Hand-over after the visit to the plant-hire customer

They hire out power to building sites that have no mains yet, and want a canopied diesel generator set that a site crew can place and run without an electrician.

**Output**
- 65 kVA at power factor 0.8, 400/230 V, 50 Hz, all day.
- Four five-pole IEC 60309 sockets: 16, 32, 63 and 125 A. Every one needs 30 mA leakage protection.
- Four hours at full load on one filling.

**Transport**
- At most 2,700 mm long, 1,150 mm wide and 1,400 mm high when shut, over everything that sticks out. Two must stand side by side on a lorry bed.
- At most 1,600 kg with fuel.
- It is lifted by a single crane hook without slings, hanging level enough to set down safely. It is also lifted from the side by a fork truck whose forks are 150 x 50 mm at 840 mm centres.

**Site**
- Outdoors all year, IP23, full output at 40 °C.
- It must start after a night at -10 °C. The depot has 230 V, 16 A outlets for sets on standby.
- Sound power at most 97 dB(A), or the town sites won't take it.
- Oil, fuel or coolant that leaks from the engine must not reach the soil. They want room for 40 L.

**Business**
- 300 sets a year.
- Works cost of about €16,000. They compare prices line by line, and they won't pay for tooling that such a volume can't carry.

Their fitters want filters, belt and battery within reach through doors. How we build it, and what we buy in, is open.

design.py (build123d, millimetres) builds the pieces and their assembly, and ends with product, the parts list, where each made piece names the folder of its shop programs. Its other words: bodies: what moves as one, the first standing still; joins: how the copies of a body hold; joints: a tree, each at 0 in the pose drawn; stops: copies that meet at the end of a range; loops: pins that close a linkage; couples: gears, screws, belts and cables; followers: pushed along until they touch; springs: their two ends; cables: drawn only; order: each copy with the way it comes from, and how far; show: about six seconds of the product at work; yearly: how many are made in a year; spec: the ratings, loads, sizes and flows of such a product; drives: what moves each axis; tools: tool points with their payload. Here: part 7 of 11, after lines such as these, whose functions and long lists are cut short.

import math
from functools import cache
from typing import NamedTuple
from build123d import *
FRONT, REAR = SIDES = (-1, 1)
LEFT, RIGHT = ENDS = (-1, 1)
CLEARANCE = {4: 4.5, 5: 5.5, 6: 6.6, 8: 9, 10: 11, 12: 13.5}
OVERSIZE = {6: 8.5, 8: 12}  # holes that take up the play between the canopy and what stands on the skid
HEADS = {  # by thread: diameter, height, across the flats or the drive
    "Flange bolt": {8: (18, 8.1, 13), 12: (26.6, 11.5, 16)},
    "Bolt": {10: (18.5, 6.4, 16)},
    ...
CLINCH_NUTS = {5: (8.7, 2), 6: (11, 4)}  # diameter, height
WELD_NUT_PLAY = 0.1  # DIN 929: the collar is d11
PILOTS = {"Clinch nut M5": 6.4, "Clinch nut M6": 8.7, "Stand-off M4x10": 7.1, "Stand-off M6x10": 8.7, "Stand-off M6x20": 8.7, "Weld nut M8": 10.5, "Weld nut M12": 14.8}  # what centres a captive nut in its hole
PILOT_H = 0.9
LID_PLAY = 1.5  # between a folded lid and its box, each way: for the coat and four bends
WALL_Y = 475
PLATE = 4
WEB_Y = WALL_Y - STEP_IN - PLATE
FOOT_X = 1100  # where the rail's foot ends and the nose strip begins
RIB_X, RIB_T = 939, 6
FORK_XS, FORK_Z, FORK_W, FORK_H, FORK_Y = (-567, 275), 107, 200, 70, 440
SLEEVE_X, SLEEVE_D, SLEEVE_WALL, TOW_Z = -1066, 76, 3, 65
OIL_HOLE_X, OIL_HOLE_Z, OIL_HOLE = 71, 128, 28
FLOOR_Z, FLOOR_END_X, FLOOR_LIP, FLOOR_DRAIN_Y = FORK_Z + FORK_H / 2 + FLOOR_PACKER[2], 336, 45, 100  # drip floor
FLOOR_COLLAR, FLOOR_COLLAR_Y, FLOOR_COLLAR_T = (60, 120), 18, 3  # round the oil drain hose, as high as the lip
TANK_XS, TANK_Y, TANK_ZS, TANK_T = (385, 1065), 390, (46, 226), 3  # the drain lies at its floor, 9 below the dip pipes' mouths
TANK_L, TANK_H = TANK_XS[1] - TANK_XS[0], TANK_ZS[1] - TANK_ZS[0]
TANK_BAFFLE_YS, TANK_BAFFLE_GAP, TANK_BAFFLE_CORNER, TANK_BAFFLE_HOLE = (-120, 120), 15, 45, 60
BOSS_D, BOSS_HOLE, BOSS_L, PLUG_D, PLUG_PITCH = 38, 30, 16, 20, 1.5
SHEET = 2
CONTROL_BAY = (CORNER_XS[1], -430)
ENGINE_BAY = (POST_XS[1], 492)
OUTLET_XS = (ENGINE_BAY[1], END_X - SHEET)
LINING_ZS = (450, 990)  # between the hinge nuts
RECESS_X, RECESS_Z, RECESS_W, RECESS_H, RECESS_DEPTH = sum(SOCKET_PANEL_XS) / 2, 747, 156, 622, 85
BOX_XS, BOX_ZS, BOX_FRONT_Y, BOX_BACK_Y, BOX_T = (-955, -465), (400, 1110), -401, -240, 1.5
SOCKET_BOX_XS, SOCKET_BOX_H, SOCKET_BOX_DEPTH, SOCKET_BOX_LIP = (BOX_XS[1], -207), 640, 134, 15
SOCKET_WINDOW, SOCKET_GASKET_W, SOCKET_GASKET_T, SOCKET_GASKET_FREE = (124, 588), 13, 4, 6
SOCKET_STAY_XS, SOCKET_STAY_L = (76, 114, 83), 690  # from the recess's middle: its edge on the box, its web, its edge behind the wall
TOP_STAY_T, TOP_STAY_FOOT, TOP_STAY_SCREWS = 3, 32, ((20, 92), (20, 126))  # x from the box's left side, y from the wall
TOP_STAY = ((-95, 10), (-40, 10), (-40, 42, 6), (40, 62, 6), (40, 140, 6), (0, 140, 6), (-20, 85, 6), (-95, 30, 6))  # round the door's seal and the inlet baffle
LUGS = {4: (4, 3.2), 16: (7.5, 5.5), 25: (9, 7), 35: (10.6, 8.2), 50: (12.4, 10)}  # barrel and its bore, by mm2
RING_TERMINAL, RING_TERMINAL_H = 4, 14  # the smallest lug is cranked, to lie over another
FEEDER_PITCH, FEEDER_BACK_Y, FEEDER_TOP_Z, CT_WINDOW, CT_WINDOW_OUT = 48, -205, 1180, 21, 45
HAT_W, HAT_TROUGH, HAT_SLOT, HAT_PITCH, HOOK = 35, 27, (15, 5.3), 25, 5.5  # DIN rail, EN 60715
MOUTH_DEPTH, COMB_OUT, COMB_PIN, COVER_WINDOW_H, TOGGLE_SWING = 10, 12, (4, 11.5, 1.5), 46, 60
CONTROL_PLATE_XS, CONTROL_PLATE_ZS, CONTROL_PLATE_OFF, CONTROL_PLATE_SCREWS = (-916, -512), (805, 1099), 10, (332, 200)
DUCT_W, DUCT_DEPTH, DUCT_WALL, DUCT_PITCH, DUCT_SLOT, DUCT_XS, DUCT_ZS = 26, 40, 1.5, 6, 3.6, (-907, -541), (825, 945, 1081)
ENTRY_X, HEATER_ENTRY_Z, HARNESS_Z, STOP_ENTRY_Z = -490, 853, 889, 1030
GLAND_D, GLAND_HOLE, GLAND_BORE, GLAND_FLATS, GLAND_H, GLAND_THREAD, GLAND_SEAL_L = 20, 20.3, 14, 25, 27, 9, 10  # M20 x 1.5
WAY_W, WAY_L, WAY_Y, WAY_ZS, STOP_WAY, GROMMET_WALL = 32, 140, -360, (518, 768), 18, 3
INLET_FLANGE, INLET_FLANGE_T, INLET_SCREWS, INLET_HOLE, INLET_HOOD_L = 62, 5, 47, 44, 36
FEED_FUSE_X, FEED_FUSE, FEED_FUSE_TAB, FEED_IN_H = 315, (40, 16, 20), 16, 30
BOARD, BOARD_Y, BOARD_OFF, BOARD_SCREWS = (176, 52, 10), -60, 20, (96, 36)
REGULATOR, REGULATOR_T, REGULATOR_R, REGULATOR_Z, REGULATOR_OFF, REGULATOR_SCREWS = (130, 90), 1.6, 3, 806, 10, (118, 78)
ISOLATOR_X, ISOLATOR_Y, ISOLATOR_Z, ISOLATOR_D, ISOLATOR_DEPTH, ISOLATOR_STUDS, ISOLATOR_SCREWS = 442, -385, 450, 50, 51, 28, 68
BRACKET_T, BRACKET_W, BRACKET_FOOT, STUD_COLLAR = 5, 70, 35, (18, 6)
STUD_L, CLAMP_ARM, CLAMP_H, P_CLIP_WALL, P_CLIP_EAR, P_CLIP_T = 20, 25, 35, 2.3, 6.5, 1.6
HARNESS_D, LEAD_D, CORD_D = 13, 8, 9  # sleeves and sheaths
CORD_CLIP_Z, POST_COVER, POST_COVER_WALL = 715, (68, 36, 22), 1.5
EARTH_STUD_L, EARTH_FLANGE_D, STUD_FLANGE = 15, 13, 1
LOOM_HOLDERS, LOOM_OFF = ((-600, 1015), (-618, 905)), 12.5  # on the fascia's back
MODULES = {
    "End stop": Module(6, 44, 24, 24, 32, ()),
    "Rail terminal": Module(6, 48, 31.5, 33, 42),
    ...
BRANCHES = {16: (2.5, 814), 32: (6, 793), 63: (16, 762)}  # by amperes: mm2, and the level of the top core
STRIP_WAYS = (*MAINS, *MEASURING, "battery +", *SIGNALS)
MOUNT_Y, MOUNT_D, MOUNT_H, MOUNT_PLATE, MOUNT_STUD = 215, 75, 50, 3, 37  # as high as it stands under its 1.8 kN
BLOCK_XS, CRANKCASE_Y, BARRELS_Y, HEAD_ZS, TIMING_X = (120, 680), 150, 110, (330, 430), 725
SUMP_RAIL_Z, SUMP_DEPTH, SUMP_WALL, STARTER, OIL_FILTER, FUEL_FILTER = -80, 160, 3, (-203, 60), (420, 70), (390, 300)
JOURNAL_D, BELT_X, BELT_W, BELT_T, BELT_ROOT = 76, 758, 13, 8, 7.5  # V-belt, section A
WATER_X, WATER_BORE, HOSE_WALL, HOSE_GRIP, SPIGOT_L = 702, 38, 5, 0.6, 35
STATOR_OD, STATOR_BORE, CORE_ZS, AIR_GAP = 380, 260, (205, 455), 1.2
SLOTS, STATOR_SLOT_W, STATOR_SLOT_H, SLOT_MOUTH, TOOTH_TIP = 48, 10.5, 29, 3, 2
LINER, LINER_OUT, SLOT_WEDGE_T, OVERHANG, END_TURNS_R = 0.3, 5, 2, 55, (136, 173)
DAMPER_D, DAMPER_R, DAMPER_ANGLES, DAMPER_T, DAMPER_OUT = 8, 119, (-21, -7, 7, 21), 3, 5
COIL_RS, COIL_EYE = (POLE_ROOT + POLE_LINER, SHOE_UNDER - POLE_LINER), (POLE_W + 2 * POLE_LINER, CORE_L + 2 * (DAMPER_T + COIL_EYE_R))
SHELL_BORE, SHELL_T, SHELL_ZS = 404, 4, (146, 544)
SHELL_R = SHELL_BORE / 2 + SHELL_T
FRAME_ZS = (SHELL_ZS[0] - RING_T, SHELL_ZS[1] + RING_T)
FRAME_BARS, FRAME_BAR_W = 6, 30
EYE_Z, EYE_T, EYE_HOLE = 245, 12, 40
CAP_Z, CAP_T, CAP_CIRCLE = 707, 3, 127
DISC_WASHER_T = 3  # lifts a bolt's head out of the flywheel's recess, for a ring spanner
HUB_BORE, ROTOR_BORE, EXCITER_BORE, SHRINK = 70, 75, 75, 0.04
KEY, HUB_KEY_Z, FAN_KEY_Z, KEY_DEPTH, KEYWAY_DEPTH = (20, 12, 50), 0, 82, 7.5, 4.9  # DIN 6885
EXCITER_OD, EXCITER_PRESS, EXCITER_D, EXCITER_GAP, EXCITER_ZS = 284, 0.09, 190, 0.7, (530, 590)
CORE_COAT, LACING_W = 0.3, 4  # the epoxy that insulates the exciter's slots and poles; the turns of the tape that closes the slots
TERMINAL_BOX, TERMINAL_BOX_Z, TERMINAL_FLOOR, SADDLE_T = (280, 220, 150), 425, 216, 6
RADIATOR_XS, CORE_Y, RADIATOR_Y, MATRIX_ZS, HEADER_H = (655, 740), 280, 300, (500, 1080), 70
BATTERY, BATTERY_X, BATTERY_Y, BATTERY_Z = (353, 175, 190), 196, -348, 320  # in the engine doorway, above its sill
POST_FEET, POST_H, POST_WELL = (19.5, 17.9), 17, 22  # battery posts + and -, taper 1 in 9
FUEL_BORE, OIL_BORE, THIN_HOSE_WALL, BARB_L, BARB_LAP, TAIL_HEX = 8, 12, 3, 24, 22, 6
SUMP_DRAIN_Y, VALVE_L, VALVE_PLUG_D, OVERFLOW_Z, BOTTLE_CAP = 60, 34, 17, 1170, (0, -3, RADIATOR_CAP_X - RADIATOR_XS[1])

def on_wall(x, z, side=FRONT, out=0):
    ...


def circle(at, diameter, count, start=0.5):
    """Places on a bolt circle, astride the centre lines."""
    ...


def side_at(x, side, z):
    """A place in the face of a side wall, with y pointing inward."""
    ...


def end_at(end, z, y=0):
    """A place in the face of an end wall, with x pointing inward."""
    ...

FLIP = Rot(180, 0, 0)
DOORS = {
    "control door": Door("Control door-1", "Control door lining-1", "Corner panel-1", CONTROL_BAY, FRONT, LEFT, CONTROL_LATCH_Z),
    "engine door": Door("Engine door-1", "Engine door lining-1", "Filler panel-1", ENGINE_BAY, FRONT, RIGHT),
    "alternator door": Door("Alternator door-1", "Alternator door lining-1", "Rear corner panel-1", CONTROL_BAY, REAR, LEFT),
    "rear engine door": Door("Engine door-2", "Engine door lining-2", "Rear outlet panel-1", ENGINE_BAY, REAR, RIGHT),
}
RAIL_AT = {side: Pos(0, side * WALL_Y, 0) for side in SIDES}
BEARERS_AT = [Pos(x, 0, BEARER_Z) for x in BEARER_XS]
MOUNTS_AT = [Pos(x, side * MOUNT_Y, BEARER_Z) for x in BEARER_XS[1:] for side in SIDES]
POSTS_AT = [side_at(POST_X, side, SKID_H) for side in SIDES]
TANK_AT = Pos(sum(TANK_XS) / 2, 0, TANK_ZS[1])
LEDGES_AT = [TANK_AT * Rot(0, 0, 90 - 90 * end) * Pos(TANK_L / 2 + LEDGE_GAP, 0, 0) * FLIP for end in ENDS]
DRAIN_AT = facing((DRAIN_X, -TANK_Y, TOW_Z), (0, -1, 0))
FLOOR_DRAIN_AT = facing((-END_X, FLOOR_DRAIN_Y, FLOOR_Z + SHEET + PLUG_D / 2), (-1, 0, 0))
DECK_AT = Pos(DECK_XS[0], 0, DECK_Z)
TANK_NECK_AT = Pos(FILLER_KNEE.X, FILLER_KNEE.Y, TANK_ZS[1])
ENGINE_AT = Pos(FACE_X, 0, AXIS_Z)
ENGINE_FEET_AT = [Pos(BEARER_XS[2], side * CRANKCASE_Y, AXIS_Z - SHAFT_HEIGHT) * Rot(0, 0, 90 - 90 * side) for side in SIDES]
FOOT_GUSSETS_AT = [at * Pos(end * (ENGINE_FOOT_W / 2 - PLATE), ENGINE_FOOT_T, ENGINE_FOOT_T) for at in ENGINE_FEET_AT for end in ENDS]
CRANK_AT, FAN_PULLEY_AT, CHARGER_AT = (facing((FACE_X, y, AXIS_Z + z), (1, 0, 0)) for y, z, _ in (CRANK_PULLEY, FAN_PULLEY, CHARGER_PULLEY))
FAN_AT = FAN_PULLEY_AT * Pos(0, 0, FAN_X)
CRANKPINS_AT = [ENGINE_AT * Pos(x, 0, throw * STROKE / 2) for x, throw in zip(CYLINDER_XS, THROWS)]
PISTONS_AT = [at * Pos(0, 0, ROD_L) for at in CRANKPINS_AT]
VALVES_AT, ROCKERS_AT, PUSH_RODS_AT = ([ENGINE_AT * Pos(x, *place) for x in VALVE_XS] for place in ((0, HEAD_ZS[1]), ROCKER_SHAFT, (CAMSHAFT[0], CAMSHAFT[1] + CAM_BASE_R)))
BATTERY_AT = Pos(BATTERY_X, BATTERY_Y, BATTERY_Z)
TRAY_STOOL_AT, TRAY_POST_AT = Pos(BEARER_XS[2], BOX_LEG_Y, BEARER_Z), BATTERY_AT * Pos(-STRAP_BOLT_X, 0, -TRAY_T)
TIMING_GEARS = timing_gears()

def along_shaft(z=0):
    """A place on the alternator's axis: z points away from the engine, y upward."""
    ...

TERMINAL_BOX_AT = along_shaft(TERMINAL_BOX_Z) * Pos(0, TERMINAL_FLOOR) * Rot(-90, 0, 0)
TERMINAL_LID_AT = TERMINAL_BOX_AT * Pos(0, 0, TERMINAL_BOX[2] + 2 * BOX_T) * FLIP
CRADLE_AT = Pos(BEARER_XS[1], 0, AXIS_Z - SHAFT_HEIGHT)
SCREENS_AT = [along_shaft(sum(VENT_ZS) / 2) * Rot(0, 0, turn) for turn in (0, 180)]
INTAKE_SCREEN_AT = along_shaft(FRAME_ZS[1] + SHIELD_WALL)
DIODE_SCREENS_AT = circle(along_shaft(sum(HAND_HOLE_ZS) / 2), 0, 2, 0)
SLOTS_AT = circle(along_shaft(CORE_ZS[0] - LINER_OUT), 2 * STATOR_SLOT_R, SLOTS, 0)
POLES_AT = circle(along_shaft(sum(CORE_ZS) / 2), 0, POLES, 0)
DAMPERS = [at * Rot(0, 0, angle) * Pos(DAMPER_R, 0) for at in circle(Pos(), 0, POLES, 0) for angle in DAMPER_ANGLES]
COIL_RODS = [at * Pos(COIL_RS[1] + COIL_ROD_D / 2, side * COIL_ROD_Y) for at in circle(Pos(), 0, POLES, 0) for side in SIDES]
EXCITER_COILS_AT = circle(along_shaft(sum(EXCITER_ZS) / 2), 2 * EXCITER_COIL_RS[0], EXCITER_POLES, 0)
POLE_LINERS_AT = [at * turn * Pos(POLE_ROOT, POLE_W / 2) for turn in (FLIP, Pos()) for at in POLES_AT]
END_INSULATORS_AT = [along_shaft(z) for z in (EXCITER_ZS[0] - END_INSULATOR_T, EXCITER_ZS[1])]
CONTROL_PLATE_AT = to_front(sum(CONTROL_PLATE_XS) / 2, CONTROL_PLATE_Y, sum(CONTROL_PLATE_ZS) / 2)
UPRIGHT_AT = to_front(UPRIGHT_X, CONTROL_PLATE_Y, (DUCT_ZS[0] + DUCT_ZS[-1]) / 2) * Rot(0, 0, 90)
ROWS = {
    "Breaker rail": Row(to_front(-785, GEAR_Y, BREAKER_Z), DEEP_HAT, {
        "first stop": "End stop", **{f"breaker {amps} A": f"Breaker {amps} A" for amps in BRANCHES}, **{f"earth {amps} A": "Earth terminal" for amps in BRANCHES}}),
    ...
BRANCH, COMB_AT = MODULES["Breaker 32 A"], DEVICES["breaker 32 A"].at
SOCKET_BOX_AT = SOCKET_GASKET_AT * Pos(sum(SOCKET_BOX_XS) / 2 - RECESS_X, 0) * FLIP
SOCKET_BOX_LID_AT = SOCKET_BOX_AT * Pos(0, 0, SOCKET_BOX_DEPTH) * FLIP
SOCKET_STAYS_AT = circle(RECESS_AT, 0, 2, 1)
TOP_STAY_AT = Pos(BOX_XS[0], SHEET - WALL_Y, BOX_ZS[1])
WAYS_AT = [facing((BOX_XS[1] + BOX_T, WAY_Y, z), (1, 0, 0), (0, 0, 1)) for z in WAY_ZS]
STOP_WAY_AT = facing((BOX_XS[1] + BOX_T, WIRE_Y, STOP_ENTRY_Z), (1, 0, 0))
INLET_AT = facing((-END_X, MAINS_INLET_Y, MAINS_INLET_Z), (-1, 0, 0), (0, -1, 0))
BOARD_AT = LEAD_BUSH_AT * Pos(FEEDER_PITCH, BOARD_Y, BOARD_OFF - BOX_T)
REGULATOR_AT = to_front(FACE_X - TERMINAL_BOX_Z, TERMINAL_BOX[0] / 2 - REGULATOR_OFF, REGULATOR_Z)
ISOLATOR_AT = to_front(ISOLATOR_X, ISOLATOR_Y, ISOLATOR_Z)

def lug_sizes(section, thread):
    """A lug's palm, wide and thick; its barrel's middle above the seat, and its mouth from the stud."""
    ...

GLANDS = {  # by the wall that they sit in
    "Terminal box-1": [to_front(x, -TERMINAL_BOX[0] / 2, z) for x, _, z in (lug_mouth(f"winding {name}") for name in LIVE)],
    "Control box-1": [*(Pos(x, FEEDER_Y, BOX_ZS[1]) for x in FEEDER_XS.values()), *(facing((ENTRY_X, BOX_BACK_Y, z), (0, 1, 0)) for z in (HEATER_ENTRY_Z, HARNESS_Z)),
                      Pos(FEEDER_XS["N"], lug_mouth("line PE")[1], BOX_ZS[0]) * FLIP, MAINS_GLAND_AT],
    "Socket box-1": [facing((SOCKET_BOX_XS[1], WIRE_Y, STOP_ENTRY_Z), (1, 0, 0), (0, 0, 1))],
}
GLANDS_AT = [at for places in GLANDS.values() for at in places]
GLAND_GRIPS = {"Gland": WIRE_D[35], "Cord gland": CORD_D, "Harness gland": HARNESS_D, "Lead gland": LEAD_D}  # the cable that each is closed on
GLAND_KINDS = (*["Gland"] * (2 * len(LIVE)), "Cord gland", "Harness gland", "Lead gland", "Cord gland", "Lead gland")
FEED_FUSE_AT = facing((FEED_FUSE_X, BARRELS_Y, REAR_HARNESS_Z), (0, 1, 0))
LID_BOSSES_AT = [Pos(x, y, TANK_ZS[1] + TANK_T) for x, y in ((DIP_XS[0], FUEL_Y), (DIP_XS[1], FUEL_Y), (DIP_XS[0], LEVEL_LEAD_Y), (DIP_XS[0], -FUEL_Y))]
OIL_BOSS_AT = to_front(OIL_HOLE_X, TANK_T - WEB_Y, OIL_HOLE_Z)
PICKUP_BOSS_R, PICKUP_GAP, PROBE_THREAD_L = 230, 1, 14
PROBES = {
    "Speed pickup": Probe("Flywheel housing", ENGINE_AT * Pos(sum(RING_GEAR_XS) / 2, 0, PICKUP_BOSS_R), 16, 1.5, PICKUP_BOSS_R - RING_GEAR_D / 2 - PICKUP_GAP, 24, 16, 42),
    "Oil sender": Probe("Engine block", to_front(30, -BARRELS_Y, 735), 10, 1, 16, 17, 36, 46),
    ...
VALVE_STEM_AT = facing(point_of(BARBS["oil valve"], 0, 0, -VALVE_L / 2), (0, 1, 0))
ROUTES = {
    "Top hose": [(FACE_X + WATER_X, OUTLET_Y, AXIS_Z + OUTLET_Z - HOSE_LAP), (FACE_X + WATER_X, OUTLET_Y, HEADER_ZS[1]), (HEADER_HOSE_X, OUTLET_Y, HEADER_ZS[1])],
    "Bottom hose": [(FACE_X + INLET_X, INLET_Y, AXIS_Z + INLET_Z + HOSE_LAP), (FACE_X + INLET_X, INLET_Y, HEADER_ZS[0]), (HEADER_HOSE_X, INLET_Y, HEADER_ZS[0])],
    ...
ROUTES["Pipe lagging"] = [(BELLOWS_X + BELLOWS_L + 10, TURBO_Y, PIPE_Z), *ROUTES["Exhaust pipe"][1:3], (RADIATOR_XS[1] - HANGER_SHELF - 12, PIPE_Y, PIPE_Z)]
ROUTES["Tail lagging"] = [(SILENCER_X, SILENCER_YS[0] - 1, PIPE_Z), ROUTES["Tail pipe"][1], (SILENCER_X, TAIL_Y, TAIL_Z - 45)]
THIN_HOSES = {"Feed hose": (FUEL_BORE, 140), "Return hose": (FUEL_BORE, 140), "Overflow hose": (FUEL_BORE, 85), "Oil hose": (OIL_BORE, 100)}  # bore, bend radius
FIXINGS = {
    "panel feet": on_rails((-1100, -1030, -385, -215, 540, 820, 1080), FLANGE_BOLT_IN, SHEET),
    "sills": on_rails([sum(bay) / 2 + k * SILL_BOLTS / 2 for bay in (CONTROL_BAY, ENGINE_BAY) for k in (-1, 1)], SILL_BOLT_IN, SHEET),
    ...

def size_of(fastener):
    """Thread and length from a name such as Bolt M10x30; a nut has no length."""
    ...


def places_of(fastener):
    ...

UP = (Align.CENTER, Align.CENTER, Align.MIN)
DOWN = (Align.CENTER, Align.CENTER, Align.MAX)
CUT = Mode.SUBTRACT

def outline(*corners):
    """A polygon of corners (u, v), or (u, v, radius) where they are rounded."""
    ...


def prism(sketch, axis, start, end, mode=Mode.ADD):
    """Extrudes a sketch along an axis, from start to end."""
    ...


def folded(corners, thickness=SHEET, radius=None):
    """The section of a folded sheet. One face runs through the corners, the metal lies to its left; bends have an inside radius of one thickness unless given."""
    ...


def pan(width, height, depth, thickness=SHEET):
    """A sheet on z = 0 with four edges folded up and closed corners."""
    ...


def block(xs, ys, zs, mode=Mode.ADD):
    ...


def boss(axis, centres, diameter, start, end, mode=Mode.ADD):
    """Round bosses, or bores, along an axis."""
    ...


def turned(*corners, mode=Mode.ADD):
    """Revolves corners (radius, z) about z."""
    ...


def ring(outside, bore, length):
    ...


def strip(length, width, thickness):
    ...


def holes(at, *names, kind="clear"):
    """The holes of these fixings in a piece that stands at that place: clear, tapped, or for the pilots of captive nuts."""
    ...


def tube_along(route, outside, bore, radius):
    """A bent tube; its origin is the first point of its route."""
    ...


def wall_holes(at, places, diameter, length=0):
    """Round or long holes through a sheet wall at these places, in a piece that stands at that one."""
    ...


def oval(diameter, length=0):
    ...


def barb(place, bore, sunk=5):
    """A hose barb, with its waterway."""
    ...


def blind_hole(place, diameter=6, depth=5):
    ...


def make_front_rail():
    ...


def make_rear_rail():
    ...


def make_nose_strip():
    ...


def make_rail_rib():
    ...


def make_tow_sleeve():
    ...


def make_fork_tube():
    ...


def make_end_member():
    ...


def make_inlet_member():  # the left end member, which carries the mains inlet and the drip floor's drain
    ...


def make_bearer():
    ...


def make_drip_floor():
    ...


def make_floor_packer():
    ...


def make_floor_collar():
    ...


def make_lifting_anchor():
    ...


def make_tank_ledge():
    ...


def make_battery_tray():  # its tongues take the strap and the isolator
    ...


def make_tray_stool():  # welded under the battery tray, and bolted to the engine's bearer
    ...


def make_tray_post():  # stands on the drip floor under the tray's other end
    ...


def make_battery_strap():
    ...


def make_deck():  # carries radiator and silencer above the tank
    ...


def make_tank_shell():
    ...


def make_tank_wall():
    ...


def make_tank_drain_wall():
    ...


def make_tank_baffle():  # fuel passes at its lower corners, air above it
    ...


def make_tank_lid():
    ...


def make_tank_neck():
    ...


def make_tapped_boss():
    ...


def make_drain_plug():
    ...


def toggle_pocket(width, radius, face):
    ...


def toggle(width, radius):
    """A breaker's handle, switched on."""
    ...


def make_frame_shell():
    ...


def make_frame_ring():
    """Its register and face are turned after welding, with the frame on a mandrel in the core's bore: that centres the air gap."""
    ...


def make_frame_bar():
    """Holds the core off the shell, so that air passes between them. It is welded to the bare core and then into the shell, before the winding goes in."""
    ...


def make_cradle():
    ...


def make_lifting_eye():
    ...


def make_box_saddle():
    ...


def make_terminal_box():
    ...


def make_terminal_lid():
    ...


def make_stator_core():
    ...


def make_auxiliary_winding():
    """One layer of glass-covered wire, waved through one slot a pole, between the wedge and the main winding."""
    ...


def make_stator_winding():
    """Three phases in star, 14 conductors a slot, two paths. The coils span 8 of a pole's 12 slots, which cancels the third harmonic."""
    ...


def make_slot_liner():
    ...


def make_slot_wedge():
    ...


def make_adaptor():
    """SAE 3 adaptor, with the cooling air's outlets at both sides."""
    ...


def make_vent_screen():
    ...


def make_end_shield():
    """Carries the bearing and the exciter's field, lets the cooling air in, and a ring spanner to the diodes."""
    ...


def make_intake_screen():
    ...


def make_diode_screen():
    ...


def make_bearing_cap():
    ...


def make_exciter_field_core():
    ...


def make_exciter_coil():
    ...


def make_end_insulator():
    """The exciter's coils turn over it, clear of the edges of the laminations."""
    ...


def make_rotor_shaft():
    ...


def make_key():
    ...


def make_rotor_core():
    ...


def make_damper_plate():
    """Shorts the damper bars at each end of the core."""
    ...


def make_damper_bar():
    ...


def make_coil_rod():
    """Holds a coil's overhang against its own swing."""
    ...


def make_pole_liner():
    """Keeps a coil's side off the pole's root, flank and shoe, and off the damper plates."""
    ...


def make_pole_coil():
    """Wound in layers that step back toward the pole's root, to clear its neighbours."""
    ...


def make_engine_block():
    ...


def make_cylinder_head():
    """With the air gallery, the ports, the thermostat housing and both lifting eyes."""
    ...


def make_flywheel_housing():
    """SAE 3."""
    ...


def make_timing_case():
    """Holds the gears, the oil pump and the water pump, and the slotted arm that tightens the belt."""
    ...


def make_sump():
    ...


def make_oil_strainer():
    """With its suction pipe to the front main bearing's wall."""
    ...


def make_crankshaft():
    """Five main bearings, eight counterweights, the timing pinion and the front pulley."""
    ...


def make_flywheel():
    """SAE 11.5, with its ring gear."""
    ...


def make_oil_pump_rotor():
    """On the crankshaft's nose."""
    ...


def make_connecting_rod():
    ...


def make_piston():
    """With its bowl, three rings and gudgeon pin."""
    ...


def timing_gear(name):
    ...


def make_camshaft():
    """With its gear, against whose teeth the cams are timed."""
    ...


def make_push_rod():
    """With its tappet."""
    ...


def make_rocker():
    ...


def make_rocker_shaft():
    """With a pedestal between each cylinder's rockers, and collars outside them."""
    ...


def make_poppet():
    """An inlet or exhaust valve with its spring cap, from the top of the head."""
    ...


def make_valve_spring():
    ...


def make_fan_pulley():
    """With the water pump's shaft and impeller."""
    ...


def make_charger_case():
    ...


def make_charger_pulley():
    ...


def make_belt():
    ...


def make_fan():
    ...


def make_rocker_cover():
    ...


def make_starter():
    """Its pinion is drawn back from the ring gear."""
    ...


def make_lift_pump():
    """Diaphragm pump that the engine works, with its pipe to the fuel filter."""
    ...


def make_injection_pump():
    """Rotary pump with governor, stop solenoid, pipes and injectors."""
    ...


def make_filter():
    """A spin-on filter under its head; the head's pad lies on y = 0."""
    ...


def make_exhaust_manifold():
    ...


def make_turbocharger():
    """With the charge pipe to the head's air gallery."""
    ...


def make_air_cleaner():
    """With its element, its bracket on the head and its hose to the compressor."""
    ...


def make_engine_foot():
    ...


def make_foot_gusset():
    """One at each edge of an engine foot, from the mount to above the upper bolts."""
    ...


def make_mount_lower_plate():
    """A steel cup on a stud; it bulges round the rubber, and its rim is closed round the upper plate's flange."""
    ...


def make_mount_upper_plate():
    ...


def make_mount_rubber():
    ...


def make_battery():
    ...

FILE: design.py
def make_comb():
    foot = -BRANCH.height / 2
    with BuildPart() as comb:
        with Locations((0, foot, COMB_OUT)):
            Box(len(BRANCHES) * BRANCH.width, 12, 12, align=(Align.CENTER, Align.MAX, Align.CENTER))
            with GridLocations(BRANCH.width / len(BRANCH.ways), 0, len(BRANCHES) * len(BRANCH.ways), 1):
                Box(*COMB_PIN, align=(Align.CENTER, Align.MIN, Align.CENTER))
        block((-BRANCH.width / 2, BRANCH.width / 2), (foot - FEED_IN_H, foot - 1), (COMB_OUT, BRANCH.shoulder))  # the feed-in terminals
        for x in BRANCH.ways:
            with Locations((x, foot - FEED_IN_H, BRANCH.entry)):
                Box(BRANCH.mouth, 2 * MOUTH_DEPTH, BRANCH.mouth, mode=CUT)
            blind_hole(Pos(x, foot - FEED_IN_H + 6, BRANCH.shoulder), 7, 3)  # terminal screw
    return comb.part


def hat_rail(name):
    row = ROWS[name]
    depth, thickness = row.hat
    half = [(HAT_TROUGH / 2, 0), (HAT_TROUGH / 2, depth - thickness), (HAT_W / 2, depth - thickness)]
    with BuildPart() as rail:
        prism(folded([*((-y, z) for y, z in half[::-1]), *half], thickness, 0.5), "X", -row.length / 2 - 2, row.length / 2 + 2)
        with BuildSketch():
            with Locations(*row.slots):
                SlotOverall(*HAT_SLOT)
        extrude(amount=thickness, mode=CUT)
    return rail.part


@cache
def rail_device(piece):
    module = MODULES[piece]
    with BuildPart() as case:
        with Locations((0, 0, -HOOK)):
            Box(module.width, module.height, HOOK + module.shoulder, align=UP)
        Box(module.width, module.nose, module.depth, align=UP)
        chamfer(case.faces().sort_by(Axis.Z)[-1].edges(), 0.5)
        Box(module.width, HAT_W - 3, HOOK, align=DOWN, mode=CUT)  # DIN foot
        Box(module.width, HAT_W + 0.2, 1.6, align=DOWN, mode=CUT)
        for x in module.ways:
            with Locations((x, 0, module.entry)), GridLocations(0, module.height, 1, 2):
                Box(module.mouth, 2 * MOUTH_DEPTH, module.mouth, mode=CUT)
            with Locations((x, 0, module.shoulder)), GridLocations(0, module.height - module.mouth - 3, 1, 2):
                Cylinder(0.4 * module.mouth, 3, align=DOWN, mode=CUT)  # terminal screws
            if module == BRANCH:
                with Locations((x, -module.height / 2, COMB_OUT)):
                    Box(*COMB_PIN, align=(Align.CENTER, Align.MIN, Align.CENTER), mode=CUT)
        if module.toggle:
            toggle_pocket(module.width - 8, module.toggle, module.depth)
        if piece == "Current transformer":
            boss("Y", [(0, CT_WINDOW_OUT)], CT_WINDOW, -module.nose, module.nose, CUT)
        if piece == "Rail terminal":
            blind_hole(Pos(0, 0, module.depth), 3, 8)
    return case.part


def make_terminal_strip():
    way = rail_device("Rail terminal")
    with BuildPart() as strip:
        with GridLocations(MODULES["Rail terminal"].width, 0, len(STRIP_WAYS), 1, align=(Align.MIN, Align.CENTER)):
            add(way)
    return strip.part


def handle_of(piece):
    return toggle(MODULES[piece].width - 8, MODULES[piece].toggle)


def loom_plug(poles):
    """Plugs the controller's loom onto a run of terminals."""
    pitch = MODULES["Rail terminal"].width
    with BuildPart() as plug:
        Box(poles * pitch, 24, 20, align=UP)
        fillet(plug.edges().filter_by(Axis.X).group_by(Axis.Z)[-1], 3)
        with GridLocations(pitch, 0, poles, 1):
            Cylinder(1.5, 7, align=DOWN)
        boss("Y", [(0, 10)], CORD_D, -12, 12, CUT)
    return plug.part


@cache
def make_loom_holder():
    with BuildPart() as holder:
        Box(20, 20, 3, align=UP)
        block((-2, 2), (-3, 3), (3, 8))
        boss("Y", [(0, LOOM_OFF)], CORD_D + 3, -3, 3)
        boss("Y", [(0, LOOM_OFF)], CORD_D, -3, 3, CUT)
    return holder.part


def duct(length, openings, width):
    """A wire duct with its cover; both walls are open at those places along it."""
    with BuildPart() as part:
        Box(length, DUCT_W, DUCT_DEPTH, align=UP)
        with Locations((0, 0, DUCT_WALL)):
            Box(length, DUCT_W - 2 * DUCT_WALL, DUCT_DEPTH - 2 * DUCT_WALL, align=UP, mode=CUT)
        with Locations(*((x, 0, 10) for x in openings)):
            Box(width, DUCT_W, DUCT_DEPTH - 14, align=UP, mode=CUT)
    return part.part


@cache
def make_wire_duct():
    length = DUCT_XS[1] - DUCT_XS[0]
    return duct(length, range((DUCT_PITCH - length) // 2, length // 2, DUCT_PITCH), DUCT_SLOT)


def make_upright_duct():
    return duct(DUCT_ZS[-1] - DUCT_ZS[0] + DUCT_W, [z - UPRIGHT_AT.position.Z for z in (*DUCT_ZS, HEATER_ENTRY_Z, HARNESS_Z, STOP_ENTRY_Z)], 20)


def make_control_plate():
    with BuildPart() as plate:
        with BuildSketch():
            RectangleRounded(CONTROL_PLATE_XS[1] - CONTROL_PLATE_XS[0], CONTROL_PLATE_ZS[1] - CONTROL_PLATE_ZS[0], 4)
        extrude(amount=-SHEET)
        holes(CONTROL_PLATE_AT, "control plate")
        holes(CONTROL_PLATE_AT, "control rails", kind="pilot")
    return plate.part


def make_socket_box():
    """Shuts in the sockets' backs and the cores that lead to them."""
    with BuildPart() as box:
        add(pan(SOCKET_BOX_XS[1] - SOCKET_BOX_XS[0], SOCKET_BOX_H, SOCKET_BOX_DEPTH, BOX_T))
        with BuildSketch():
            with Locations((RECESS_X - sum(SOCKET_BOX_XS) / 2, 0)):
                RectangleRounded(*SOCKET_WINDOW, 6)
        extrude(amount=BOX_T, mode=CUT)
        wall_holes(SOCKET_BOX_AT, WAYS_AT, WAY_W, WAY_L)
        wall_holes(SOCKET_BOX_AT, [STOP_WAY_AT], STOP_WAY)
        wall_holes(SOCKET_BOX_AT, GLANDS["Socket box-1"], GLAND_HOLE)
        holes(SOCKET_BOX_AT, "socket box lid")
    return box.part


def make_socket_box_lid():
    """Shut on the bench, before the cores are laid. In the set the box opens from outside, by the recess frame."""
    with BuildPart() as lid:
        add(pan(SOCKET_BOX_XS[1] - SOCKET_BOX_XS[0] - 2 * BOX_T - LID_PLAY, SOCKET_BOX_H - 2 * BOX_T - LID_PLAY, SOCKET_BOX_LIP, BOX_T))
        holes(SOCKET_BOX_LID_AT, "socket box lid", kind="pilot")
    return lid.part


def make_socket_box_stay():
    """Welded to the socket box, it takes the recess frame's screws: they tie the cabinet to the wall, and hold the pan on its gasket."""
    (foot, web, lip), depth = SOCKET_STAY_XS, RECESS_DEPTH + SHEET + SOCKET_GASKET_T
    with BuildPart() as stay:
        prism(folded([(foot, -depth), (web, -depth), (web, -SHEET), (lip, -SHEET)]), "Y", -SOCKET_STAY_L / 2, SOCKET_STAY_L / 2)
        holes(SOCKET_STAYS_AT[0], "recess", kind="pilot")
    return stay.part


def make_box_top_stay():
    """Ties the control box's upper left corner to the corner panel."""
    with BuildPart() as stay:
        prism(outline(*TOP_STAY), "Z", 0, TOP_STAY_T)
        prism(folded([(TOP_STAY[0][1], TOP_STAY_T), (0, TOP_STAY_T), (0, TOP_STAY_T - TOP_STAY_FOOT)], TOP_STAY_T), "X", TOP_STAY[0][0], TOP_STAY[1][0])
        wall_holes(TOP_STAY_AT, FIXINGS["box top"].places, OVERSIZE[6])
    return stay.part


def make_socket_gasket():
    """Drawn free; the recess frame's eight screws squeeze it by a third."""
    with BuildPart() as gasket:
        with BuildSketch():
            RectangleRounded(*(size + 2 * SOCKET_GASKET_W for size in SOCKET_WINDOW), 6)
            RectangleRounded(*SOCKET_WINDOW, 6, mode=CUT)
        extrude(amount=SOCKET_GASKET_FREE)
    return gasket.part


# ---------------------------------------------------------------- Lugs, glands and clips
@cache
def lug(section, thread):
    (barrel, bore), (width, palm, height, length) = LUGS[section], lug_sizes(section, thread)
    neck = 1.2 * thread if section == RING_TERMINAL else length - 1.4 * barrel
    with BuildPart() as part:
        Cylinder(width / 2, palm, align=UP)
        if section == RING_TERMINAL:
            prism(outline((0, 0), (neck + palm, 0), (neck + palm, height), (neck, height), (neck, palm), (0, palm)), "Y", -1.5, 1.5)
        else:
            prism(outline((0, -width / 2), (width / 2, -width / 2), (neck + 1, -bore / 2), (neck + 1, bore / 2), (width / 2, width / 2), (0, width / 2)), "Z", 0, palm)
            prism(outline((width / 2 + 1, palm), (neck + 1, palm), (neck + 1, 0.75 * barrel)), "Y", -bore / 2, bore / 2)
        boss("X", [(0, height)], barrel - 0.1, neck, length)
        boss("X", [(0, height)], bore, neck + 1.5, length, CUT)
        Cylinder(thread / 2 + 0.2, palm, align=UP, mode=CUT)
    return part.part


@cache
def make_weld_stud():
    """From the top of its contact flange, which carries a lug's whole palm."""
    with BuildPart() as stud:
        Cylinder(EARTH_FLANGE_D / 2, STUD_FLANGE, align=DOWN)
        Cylinder(3, EARTH_STUD_L, align=UP)  # M6
    return stud.part


@cache
def gland(grip):
    """The cap nut closes the seal on a cable of this diameter."""
    dome = GLAND_FLATS / 2 - 0.5
    with BuildPart() as part:
        turned((0, -GLAND_THREAD), (GLAND_D / 2, -GLAND_THREAD), (GLAND_D / 2, 0), (dome, 0), (dome, GLAND_H, 5), (0, GLAND_H))
        hexagon(GLAND_FLATS, 0, 6)
        hexagon(GLAND_FLATS, 8, GLAND_H - GLAND_SEAL_L)
        boss("Z", [(0, 0)], GLAND_BORE, -GLAND_THREAD, GLAND_H - GLAND_SEAL_L, CUT)
        Cylinder(grip / 2, GLAND_H, align=UP, mode=CUT)
    return part.part


def glands(kind):
    return [at * gland(GLAND_GRIPS[kind]) for at, name in zip(GLANDS_AT, GLAND_KINDS) if name == kind]


@cache
def make_gland_nut():
    with BuildPart() as nut:
        hexagon(GLAND_FLATS + 1, 0, 6)
        Cylinder(GLAND_D / 2, 6, align=UP, mode=CUT)
    return nut.part


@cache
def grommet(hole, grip, length=0, tail=0):
    """Lines a round or long hole through a wall that lies below z = 0."""
    with BuildPart() as part:
        for grow, start, end, mode in ((0, -grip - tail, 0, Mode.ADD), (7, 0, 2, Mode.ADD), (3, -grip - 2, -grip, Mode.ADD), (-2 * GROMMET_WALL, -grip - tail - 2, 2, CUT)):
            prism(oval(hole + grow, length + grow), "Z", start, end, mode)
    return part.part


@cache
def p_clip(bore):
    """Holds a bundle that runs along x."""
    middle, screw = (0, bore / 2 + P_CLIP_WALL), bore / 2 + P_CLIP_EAR + 1
    with BuildPart() as clip:
        boss("X", [middle], bore + 2 * P_CLIP_WALL - 0.2, -6, 6)
        block((-6, 6), (0, screw + 6), (0, P_CLIP_T))
        boss("X", [middle], bore, -6, 6, CUT)
        boss("Z", [(0, screw)], CLEARANCE[5], 0, P_CLIP_T, CUT)
    return clip.part


# ---------------------------------------------------------------- Electrics of alternator, engine and battery
def make_terminal_board():
    with BuildPart() as board:
        add(strip(*BOARD))
        holes(BOARD_AT, "board", "board studs")
    return board.part


def make_regulator_board():
    with BuildPart() as board:
        with BuildSketch():
            RectangleRounded(*REGULATOR, REGULATOR_R)
        extrude(amount=REGULATOR_T)
        holes(REGULATOR_AT, "regulator")
    return board.part


def make_mains_inlet():
    """IEC 60309, 16 A, three poles: shroud 43.5 by 37.9, pins on 17.5. A sealed hood behind it grips the cord."""
    floor, face = INLET_FLANGE_T + 10, INLET_FLANGE_T + 47
    with BuildPart() as inlet:
        with BuildSketch():
            RectangleRounded(INLET_FLANGE, INLET_FLANGE, 6)
        extrude(amount=INLET_FLANGE_T)
        boss("Z", [(0, 0)], 43.5, -INLET_HOOD_L, face)
        block((-3, 3), (-43.5 / 2 - 3.5, -20), (face - 12, face - 2))
        boss("Z", [(0, 0)], 37.9, floor, face, CUT)
        for at, diameter in zip(circle(Rot(0, 0, -90), 17.5, 3, 0), (7, 5, 5)):
            boss("Z", [at], diameter, floor, face)
        blind_hole(Pos(0, 0, -INLET_HOOD_L) * FLIP, CORD_D)
        holes(INLET_AT, "mains inlet")
    return inlet.part


def make_feed_fuse():
    with BuildPart() as holder:
        Box(*FEED_FUSE, align=UP)
        fillet(holder.edges().filter_by(Axis.Z), 3)
        block((0, FEED_FUSE[0] / 2 + FEED_FUSE_TAB), (-6, 6), (0, P_CLIP_T))
        holes(FEED_FUSE_AT, "block clips")
    return holder.part


def probe(name):
    *_, thread, _, reach, flats, diameter, length = PROBES[name]
    stem = thread / 2 - 2
    with BuildPart() as part:
        turned((0, -reach), (stem, -reach), (stem, -PROBE_THREAD_L), (thread / 2, -PROBE_THREAD_L), (thread / 2, 0), (0, 0))
        hexagon(flats, 0, 10)
        turned((0, 10), (diameter / 2, 10), (diameter / 2, length, 3), (0, length))
        blind_hole(Pos(0, 0, length), CORD_D)
    return part.part


def battery_clamp(foot):
    """A slit ring for a post of that size, drawn shut by its own bolt, and a barrel for the cable."""
    with BuildPart() as clamp:
        boss("Z", [(0, 0)], foot + 10, 1, POST_H - 1)
        block((-26, CLAMP_ARM), (-6, 6), (1, POST_H - 1))
        boss("Z", [(CLAMP_ARM, 0)], LUGS[50][0] + 2, 1, CLAMP_H)
        blind_hole(Pos(CLAMP_ARM, 0, CLAMP_H), LUGS[50][1], 18)
        Cone(foot / 2, foot / 2 - POST_H / 18, POST_H, align=UP, mode=CUT)
        block((-26, 0), (-1.5, 1.5), (0, POST_H), CUT)
        for diameter, start, end in ((6, -15, 6), (11, 6, 10), (11, -11, -6)):
            boss("Y", [(-20, POST_H / 2)], diameter, start, end)
    return clamp.part


@cache
def make_post_cover():
    """Sits on the clamp's barrel."""
    with BuildPart() as cover:
        with Locations((3, 0)):
            Box(*POST_COVER, align=UP)
        fillet(cover.edges().filter_by_position(Axis.Z, 1, POST_COVER[2]), 5)
        offset(amount=-POST_COVER_WALL, openings=cover.faces().sort_by(Axis.Z)[0])
        boss("Z", [(CLAMP_ARM, 0)], LUGS[50][0] + 2 + 2 * POST_COVER_WALL, POST_COVER[2] - 1, CLAMP_H)
        boss("Z", [(CLAMP_ARM, 0)], LUGS[50][0] + 2 - HOSE_GRIP, POST_H, CLAMP_H, CUT)
    return cover.part


def make_isolator_bracket():
    foot = BATTERY_Z - ISOLATOR_Z
    with BuildPart() as bracket:
        prism(folded([(ISOLATOR_SCREWS / 2 + 14, 0), (foot, 0), (foot, -BRACKET_FOOT)], BRACKET_T), "X", -BRACKET_W / 2, BRACKET_W / 2)
        wall_holes(ISOLATOR_AT, [ISOLATOR_AT], ISOLATOR_D + 1)
        holes(ISOLATOR_AT, "isolator")
    return bracket.part


def make_isolator():
    with BuildPart() as body:
        prism(Rot(0, 0, 90) * oval(ISOLATOR_D + 8, ISOLATOR_SCREWS + 20), "Z", 0, BRACKET_T)
        Cylinder(ISOLATOR_D / 2, ISOLATOR_DEPTH, align=DOWN)
        Cylinder(12, 20, align=UP)
        blind_hole(Pos(0, 0, 20), 14.1, 20)
        with Locations((0, 0, -ISOLATOR_DEPTH)), GridLocations(ISOLATOR_STUDS, 0, 2, 1):
            Cylinder(STUD_COLLAR[0] / 2, STUD_COLLAR[1], align=UP, mode=CUT)
        holes(ISOLATOR_AT, "isolator")
    return body.part


@cache
def make_isolator_stud():
    with BuildPart() as stud:
        Cylinder(STUD_COLLAR[0] / 2, STUD_COLLAR[1], align=DOWN)
        Cylinder(5, STUD_L, align=UP)
    return stud.part


def make_isolator_key():
    with BuildPart() as key:
        turned((0, 0), (7, 0), (7, 20), (11, 20), (11, 26), (0, 26))
        prism(outline((-24, 24, 3), (24, 24, 3), (24, 40, 6), (-24, 40, 6)), "X", -4, 4)
    return key.part


# ---------------------------------------------------------------- Fuel, oil and overflow lines
@cache
def hose_tail(bore, dip=PROBE_THREAD_L):
    """Screws into a tapped boss; its tube may dip to the tank's floor."""
    with BuildPart() as tail:
        hexagon(24, 0, TAIL_HEX)
        Cylinder(PLUG_D / 2, PROBE_THREAD_L, align=DOWN)
        Cylinder(bore / 2 + 1, dip, align=DOWN)
        barb(Pos(0, 0, TAIL_HEX), bore, TAIL_HEX + dip)
    return tail.part


def make_tank_breather():
    breather = PROBES["Tank breather"]
    with BuildPart() as part:
        add(probe("Tank breather"))
        boss("Z", [(0, 0)], FUEL_BORE + 2, -breather.reach, breather.length - 12, CUT)
        with Locations((0, 0, breather.length - 20)), PolarLocations(0, 3, angular_range=180):
            Box(2 * breather.diameter, 4, 4, mode=CUT)
    return part.part


def make_oil_valve():
    valve = PROBES["Oil valve"]
    with BuildPart() as body:
        hexagon(valve.flats, 0, VALVE_L)
        Cylinder(valve.thread / 2, valve.reach, align=DOWN)
        barb(Pos(0, 0, VALVE_L), OIL_BORE, VALVE_L + valve.reach)
        blind_hole(valve.at.inverse() * VALVE_STEM_AT * Pos(0, 0, valve.flats / 2), VALVE_PLUG_D + 0.04, valve.flats - 3)
    return body.part


def make_oil_valve_plug():
    """With its handle; it stands shut."""
    face = PROBES["Oil valve"].flats / 2
    with BuildPart() as plug:
        boss("Z", [(0, 0)], VALVE_PLUG_D, 3 - face, face + 3)
        block((-14, 14), (-2.5, 2.5), (face + 3, face + 13))
        boss("X", [(0, 0)], OIL_BORE - 2, -face, face, CUT)
    return plug.part


def thin_hose(name):
    bore, radius = THIN_HOSES[name]
    return tube_along(ROUTES[name], bore + 2 * THIN_HOSE_WALL, bore - HOSE_GRIP, radius)


@cache
def ear_clip(bore):
    radius = bore / 2 + THIN_HOSE_WALL
    with BuildPart() as clip:
        Cylinder(radius + 0.6, 7)
        block((0, radius + 3.5), (-3, 3), (-3.5, 3.5))
        block((0, radius + 2.9), (-2.4, 2.4), (-3.5, 3.5), CUT)
        Cylinder(radius, 7, mode=CUT)
    return clip.part


# ---------------------------------------------------------------- Screws and nuts
def hexagon(flats, start, end, mode=Mode.ADD):
    with BuildSketch() as sketch:
        RegularPolygon(flats / 2, 6, major_radius=False)
    prism(sketch.sketch, "Z", start, end, mode)


@cache
def make_screw(name):
    kind, (thread, length) = name.rpartition(" ")[0], size_of(name)
    diameter, height, drive = HEADS[kind][thread]
    with BuildPart() as screw:
        turned((0, 0), (0, -length), (thread / 2 - 0.6, -length), (thread / 2, 0.6 - length), (thread / 2, 0))
        if kind in ("Flange bolt", "Exhaust bolt"):
            turned((0, 0), (diameter / 2, 0), (diameter / 2, 0.15 * thread), (drive / 2 - 0.1, 0.3 * thread), (0, 0.3 * thread))
        if kind == "Terminal bolt":
            Cylinder(thread, 1.5, align=UP)  # captive conical washer
        if kind == "Washer bolt":
            Cylinder(diameter / 2, DISC_WASHER_T, align=DOWN)  # captive hardened washer
        if kind in ("Flange bolt", "Exhaust bolt", "Washer bolt", "Bolt"):
            hexagon(drive, 0, height)
        else:
            turned((0, 0), (diameter / 2, 0), (diameter / 2, height, {"Button screw": 0.85, "Pan screw": 0.6}.get(kind, 0.1) * height), (0, height))
            if kind == "Pan screw":
                with Locations((0, 0, height)), PolarLocations(0, 2, angular_range=180):
                    Box(drive, 1.2, height, mode=CUT)
            else:
                hexagon(drive, 0.4 * height, height, CUT)
    return screw.part


@cache
def make_nut(name):
    kind, (thread, *length) = name.rpartition(" ")[0], size_of(name)
    if kind == "Stand-off":
        return ring(PILOTS[name], thread, *length)
    with BuildPart() as nut:
        if kind == "Clinch nut":
            diameter, height = CLINCH_NUTS[thread]
            Cylinder(diameter / 2, height, align=UP)
        else:
            diameter, height, flats = HEADS[kind][thread]
            hexagon(flats, 0, height)
        if name in PILOTS:
            Cylinder((PILOTS[name] - (WELD_NUT_PLAY if kind == "Weld nut" else 0)) / 2, PILOT_H, align=DOWN)
        if kind in ("Flange nut", "Exhaust nut"):
            turned((0, 0), (diameter / 2, 0), (diameter / 2, 0.15 * thread), (flats / 2 - 0.1, 0.3 * thread), (0, 0.3 * thread))
        Cylinder(thread / 2, 3 * height, mode=CUT)
    return nut.part


def screws(name):
    return [place * make_screw(name) for place in places_of(name)]


def nuts(name):
    return [place * make_nut(name) for place in places_of(name)]


# ---------------------------------------------------------------- Assembly
HINGES_AT = [at for door in DOORS.values() for at in door.hinges]
LATCHES_AT = [door.latch for door in DOORS.values()]
WIDE_DOORS_AT, NARROW_DOORS_AT = ([door.middle for door in DOORS.values() if door.bay == bay] for bay in (CONTROL_BAY, ENGINE_BAY))
LINING_Z = sum(LINING_ZS) / 2
WALL_LINING_XS = (RECESS_X, OUTLET_XS[0] + (RADIATOR_XS[1] - OUTLET_XS[0]) / 2)

if __name__ == "__main__":
    assembly = Compound(children=[
        RAIL_AT[FRONT] * make_front_rail(),  # Front rail-1
        RAIL_AT[REAR] * make_rear_rail(),  # Rear rail-1
        end_at(LEFT, 0) * make_inlet_member(),  # Inlet member-1

        end_at(RIGHT, 0) * make_end_member(),  # End member-1
        *[Pos(x, 0, FORK_Z) * make_fork_tube() for x in FORK_XS],  # Fork tube
        *[at * make_bearer() for at in BEARERS_AT],  # Bearer
        Pos(0, 0, FLOOR_Z) * make_drip_floor(),  # Drip floor-1
        *[Pos(x, 0, FORK_Z + FORK_H / 2) * make_floor_packer() for x in FORK_XS],  # Floor packer
        Pos(OIL_HOLE_X, FLOOR_COLLAR_Y, FLOOR_Z + SHEET) * make_floor_collar(),  # Floor collar-1
        *[at * make_tank_ledge() for at in LEDGES_AT],  # Tank ledge
        *[at * Pos(0, 0, -PLATE) * make_lifting_anchor() for at in POSTS_AT],  # Lifting anchor
        *[side_at(end * RIB_X, side, 0) * make_rail_rib() for side in SIDES for end in ENDS],  # Rail rib
        *[Pos(end * FOOT_X, side * (WALL_Y + WEB_Y) / 2) * Rot(0, 0, 90 - 90 * end) * make_nose_strip() for side in SIDES for end in ENDS],  # Nose strip
        *[on_wall(SLEEVE_X, TOW_Z, side, WEB_Y - WALL_Y) * make_tow_sleeve() for side in SIDES],  # Tow sleeve
        BATTERY_AT * make_battery_tray(),  # Battery tray-1
        TRAY_STOOL_AT * make_tray_stool(),  # Tray stool-1
        TRAY_POST_AT * make_tray_post(),  # Tray post-1
        TANK_AT * Pos(0, 0, -TANK_H) * make_tank_shell(),  # Tank shell-1
        TANK_AT * Pos(0, TANK_Y - TANK_T) * make_tank_wall(),  # Tank wall-1
        TANK_AT * Pos(0, -TANK_Y) * make_tank_drain_wall(),  # Tank drain wall-1
        *[TANK_AT * Pos(0, y, TANK_T - TANK_H) * make_tank_baffle() for y in TANK_BAFFLE_YS],  # Tank baffle
        TANK_AT * make_tank_lid(),  # Tank lid-1
        TANK_NECK_AT * make_tank_neck(),  # Tank neck-1
        *[at * make_tapped_boss() for at in (DRAIN_AT, *LID_BOSSES_AT, OIL_BOSS_AT, FLOOR_DRAIN_AT * Pos(0, 0, TANK_T) * FLIP)],  # Tapped boss
        DRAIN_AT * Pos(0, 0, TANK_T) * make_drain_plug(),  # Drain plug-1
        FLOOR_DRAIN_AT * Pos(0, 0, BOSS_L) * make_drain_plug(),  # Drain plug-2
        DECK_AT * make_deck(),  # Deck-1
        BATTERY_AT * make_battery(),  # Battery-1
        BATTERY_AT * make_battery_strap(),  # Battery strap-1
        *[at * make_mount_lower_plate() for at in MOUNTS_AT],  # Mount lower plate
        *[at * make_mount_rubber() for at in MOUNTS_AT],  # Mount rubber
        *[at * Pos(0, 0, MOUNT_H) * FLIP * make_mount_upper_plate() for at in MOUNTS_AT],  # Mount upper plate

        ENGINE_AT * make_engine_block(),  # Engine block-1
        ENGINE_AT * make_cylinder_head(),  # Cylinder head-1
        ENGINE_AT * make_flywheel_housing(),  # Flywheel housing-1
        ENGINE_AT * make_timing_case(),  # Timing case-1
        ENGINE_AT * make_sump(),  # Sump-1
        ENGINE_AT * make_oil_strainer(),  # Oil strainer-1
        *[at * make_connecting_rod() for at in CRANKPINS_AT],  # Connecting rod
        *[at * make_piston() for at in PISTONS_AT],  # Piston
        CRANK_AT * TIMING_GEARS["Camshaft"][1] * make_camshaft(),  # Camshaft-1
        CRANK_AT * TIMING_GEARS["Lower idler"][1] * timing_gear("Lower idler"),  # Lower idler-1
        CRANK_AT * TIMING_GEARS["Upper idler"][1] * timing_gear("Upper idler"),  # Upper idler-1
        CRANK_AT * TIMING_GEARS["Injection gear"][1] * timing_gear("Injection gear"),  # Injection gear-1
        *[at * make_push_rod() for at in PUSH_RODS_AT],  # Push rod
        *[at * make_rocker() for at in ROCKERS_AT],  # Rocker
        *[at * make_poppet() for at in VALVES_AT],  # Poppet
        *[at * make_valve_spring() for at in VALVES_AT],  # Valve spring
        ENGINE_AT * make_rocker_shaft(),  # Rocker shaft-1
        ENGINE_AT * make_rocker_cover(),  # Rocker cover-1
        ENGINE_AT * make_starter(),  # Starter-1
        ENGINE_AT * make_injection_pump(),  # Injection pump-1
        ENGINE_AT * make_lift_pump(),  # Lift pump-1
        ENGINE_AT * Pos(OIL_FILTER[0], -CRANKCASE_Y, OIL_FILTER[1]) * make_filter(),  # Oil filter-1
        ENGINE_AT * Pos(FUEL_FILTER[0], -BARRELS_Y, FUEL_FILTER[1]) * make_filter(),  # Fuel filter-1
        ENGINE_AT * make_turbocharger(),  # Turbocharger-1
        ENGINE_AT * make_exhaust_manifold(),  # Exhaust manifold-1
        ENGINE_AT * make_air_cleaner(),  # Air cleaner-1
        CRANK_AT * make_crankshaft(),  # Crankshaft-1
        CRANK_AT * make_flywheel(),  # Flywheel-1
        CRANK_AT * make_oil_pump_rotor(),  # Gerotor-1
        FAN_PULLEY_AT * make_fan_pulley(),  # Fan pulley-1
        CHARGER_AT * make_charger_case(),  # Charging alternator-1
        CHARGER_AT * make_charger_pulley(),  # Charging pulley-1
        CRANK_AT * Pos(0, 0, BELT_X) * make_belt(),  # Belt-1
        FAN_AT * make_fan(),  # Fan-1
        *[at * make_engine_foot() for at in ENGINE_FEET_AT],  # Engine foot
        *[at * make_foot_gusset() for at in FOOT_GUSSETS_AT],  # Foot gusset

        along_shaft(SHELL_ZS[0]) * make_frame_shell(),  # Frame shell-1
        *[along_shaft(z) * make_frame_ring() for z in (FRAME_ZS[0], SHELL_ZS[1])],  # Frame ring
        *[at * make_frame_bar() for at in circle(along_shaft(CORE_ZS[0]), STATOR_OD, FRAME_BARS)],  # Frame bar
        CRADLE_AT * make_cradle(),  # Cradle-1
        along_shaft(EYE_Z) * Pos(0, SHELL_R) * make_lifting_eye(),  # Lifting eye-1
        *[along_shaft(TERMINAL_BOX_Z + k * (TERMINAL_BOX[1] / 2 - 15)) * Pos(0, TERMINAL_FLOOR) * make_box_saddle() for k in (-1, 1)],  # Box saddle
        TERMINAL_BOX_AT * make_terminal_box(),  # Terminal box-1
        TERMINAL_LID_AT * make_terminal_lid(),  # Terminal lid-1
        along_shaft(CORE_ZS[0]) * make_stator_core(),  # Stator core-1
        along_shaft(CORE_ZS[0]) * make_stator_winding(),  # Stator winding-1
        along_shaft(CORE_ZS[0]) * make_auxiliary_winding(),  # Auxiliary winding-1
        *[at * make_slot_liner() for at in SLOTS_AT],  # Slot liner
        *[at * Pos((SLOT_WEDGE_T - STATOR_SLOT_H) / 2, 0) * make_slot_wedge() for at in SLOTS_AT],  # Slot wedge
        along_shaft() * make_adaptor(),  # Adaptor-1
        *[at * make_vent_screen() for at in SCREENS_AT],  # Vent screen
        along_shaft(FRAME_ZS[1]) * make_end_shield(),  # End shield-1
        INTAKE_SCREEN_AT * make_intake_screen(),  # Intake screen-1
        *[at * make_diode_screen() for at in DIODE_SCREENS_AT],  # Diode screen
        along_shaft(CAP_Z) * make_bearing_cap(),  # Bearing cap-1
        along_shaft(EXCITER_ZS[0]) * make_exciter_field_core(),  # Exciter field core-1
        *[at * Pos(CORE_COAT, 0) * make_exciter_coil() for at in EXCITER_COILS_AT],  # Exciter coil
        *[at * make_end_insulator() for at in END_INSULATORS_AT],  # End insulator
        along_shaft() * make_rotor_shaft(),  # Rotor shaft-1
        *[along_shaft(z) * Pos(HUB_BORE / 2 - KEY_DEPTH, 0) * make_key() for z in (HUB_KEY_Z, FAN_KEY_Z)],  # Key
        along_shaft(CORE_ZS[0]) * make_rotor_core(),  # Rotor core-1
        *[at * Pos(COIL_RS[0], 0) * make_pole_coil() for at in POLES_AT],  # Pole coil
        *[at * make_pole_liner() for at in POLE_LINERS_AT],  # Pole liner
        *[along_shaft(z) * make_damper_plate() for z in (CORE_ZS[0] - DAMPER_T, CORE_ZS[1])],  # Damper plate
        *[POLES_AT[0] * at * make_damper_bar() for at in DAMPERS],  # Damper bar
        *[POLES_AT[0] * at * make_coil_rod() for at in COIL_RODS],  # Coil rod
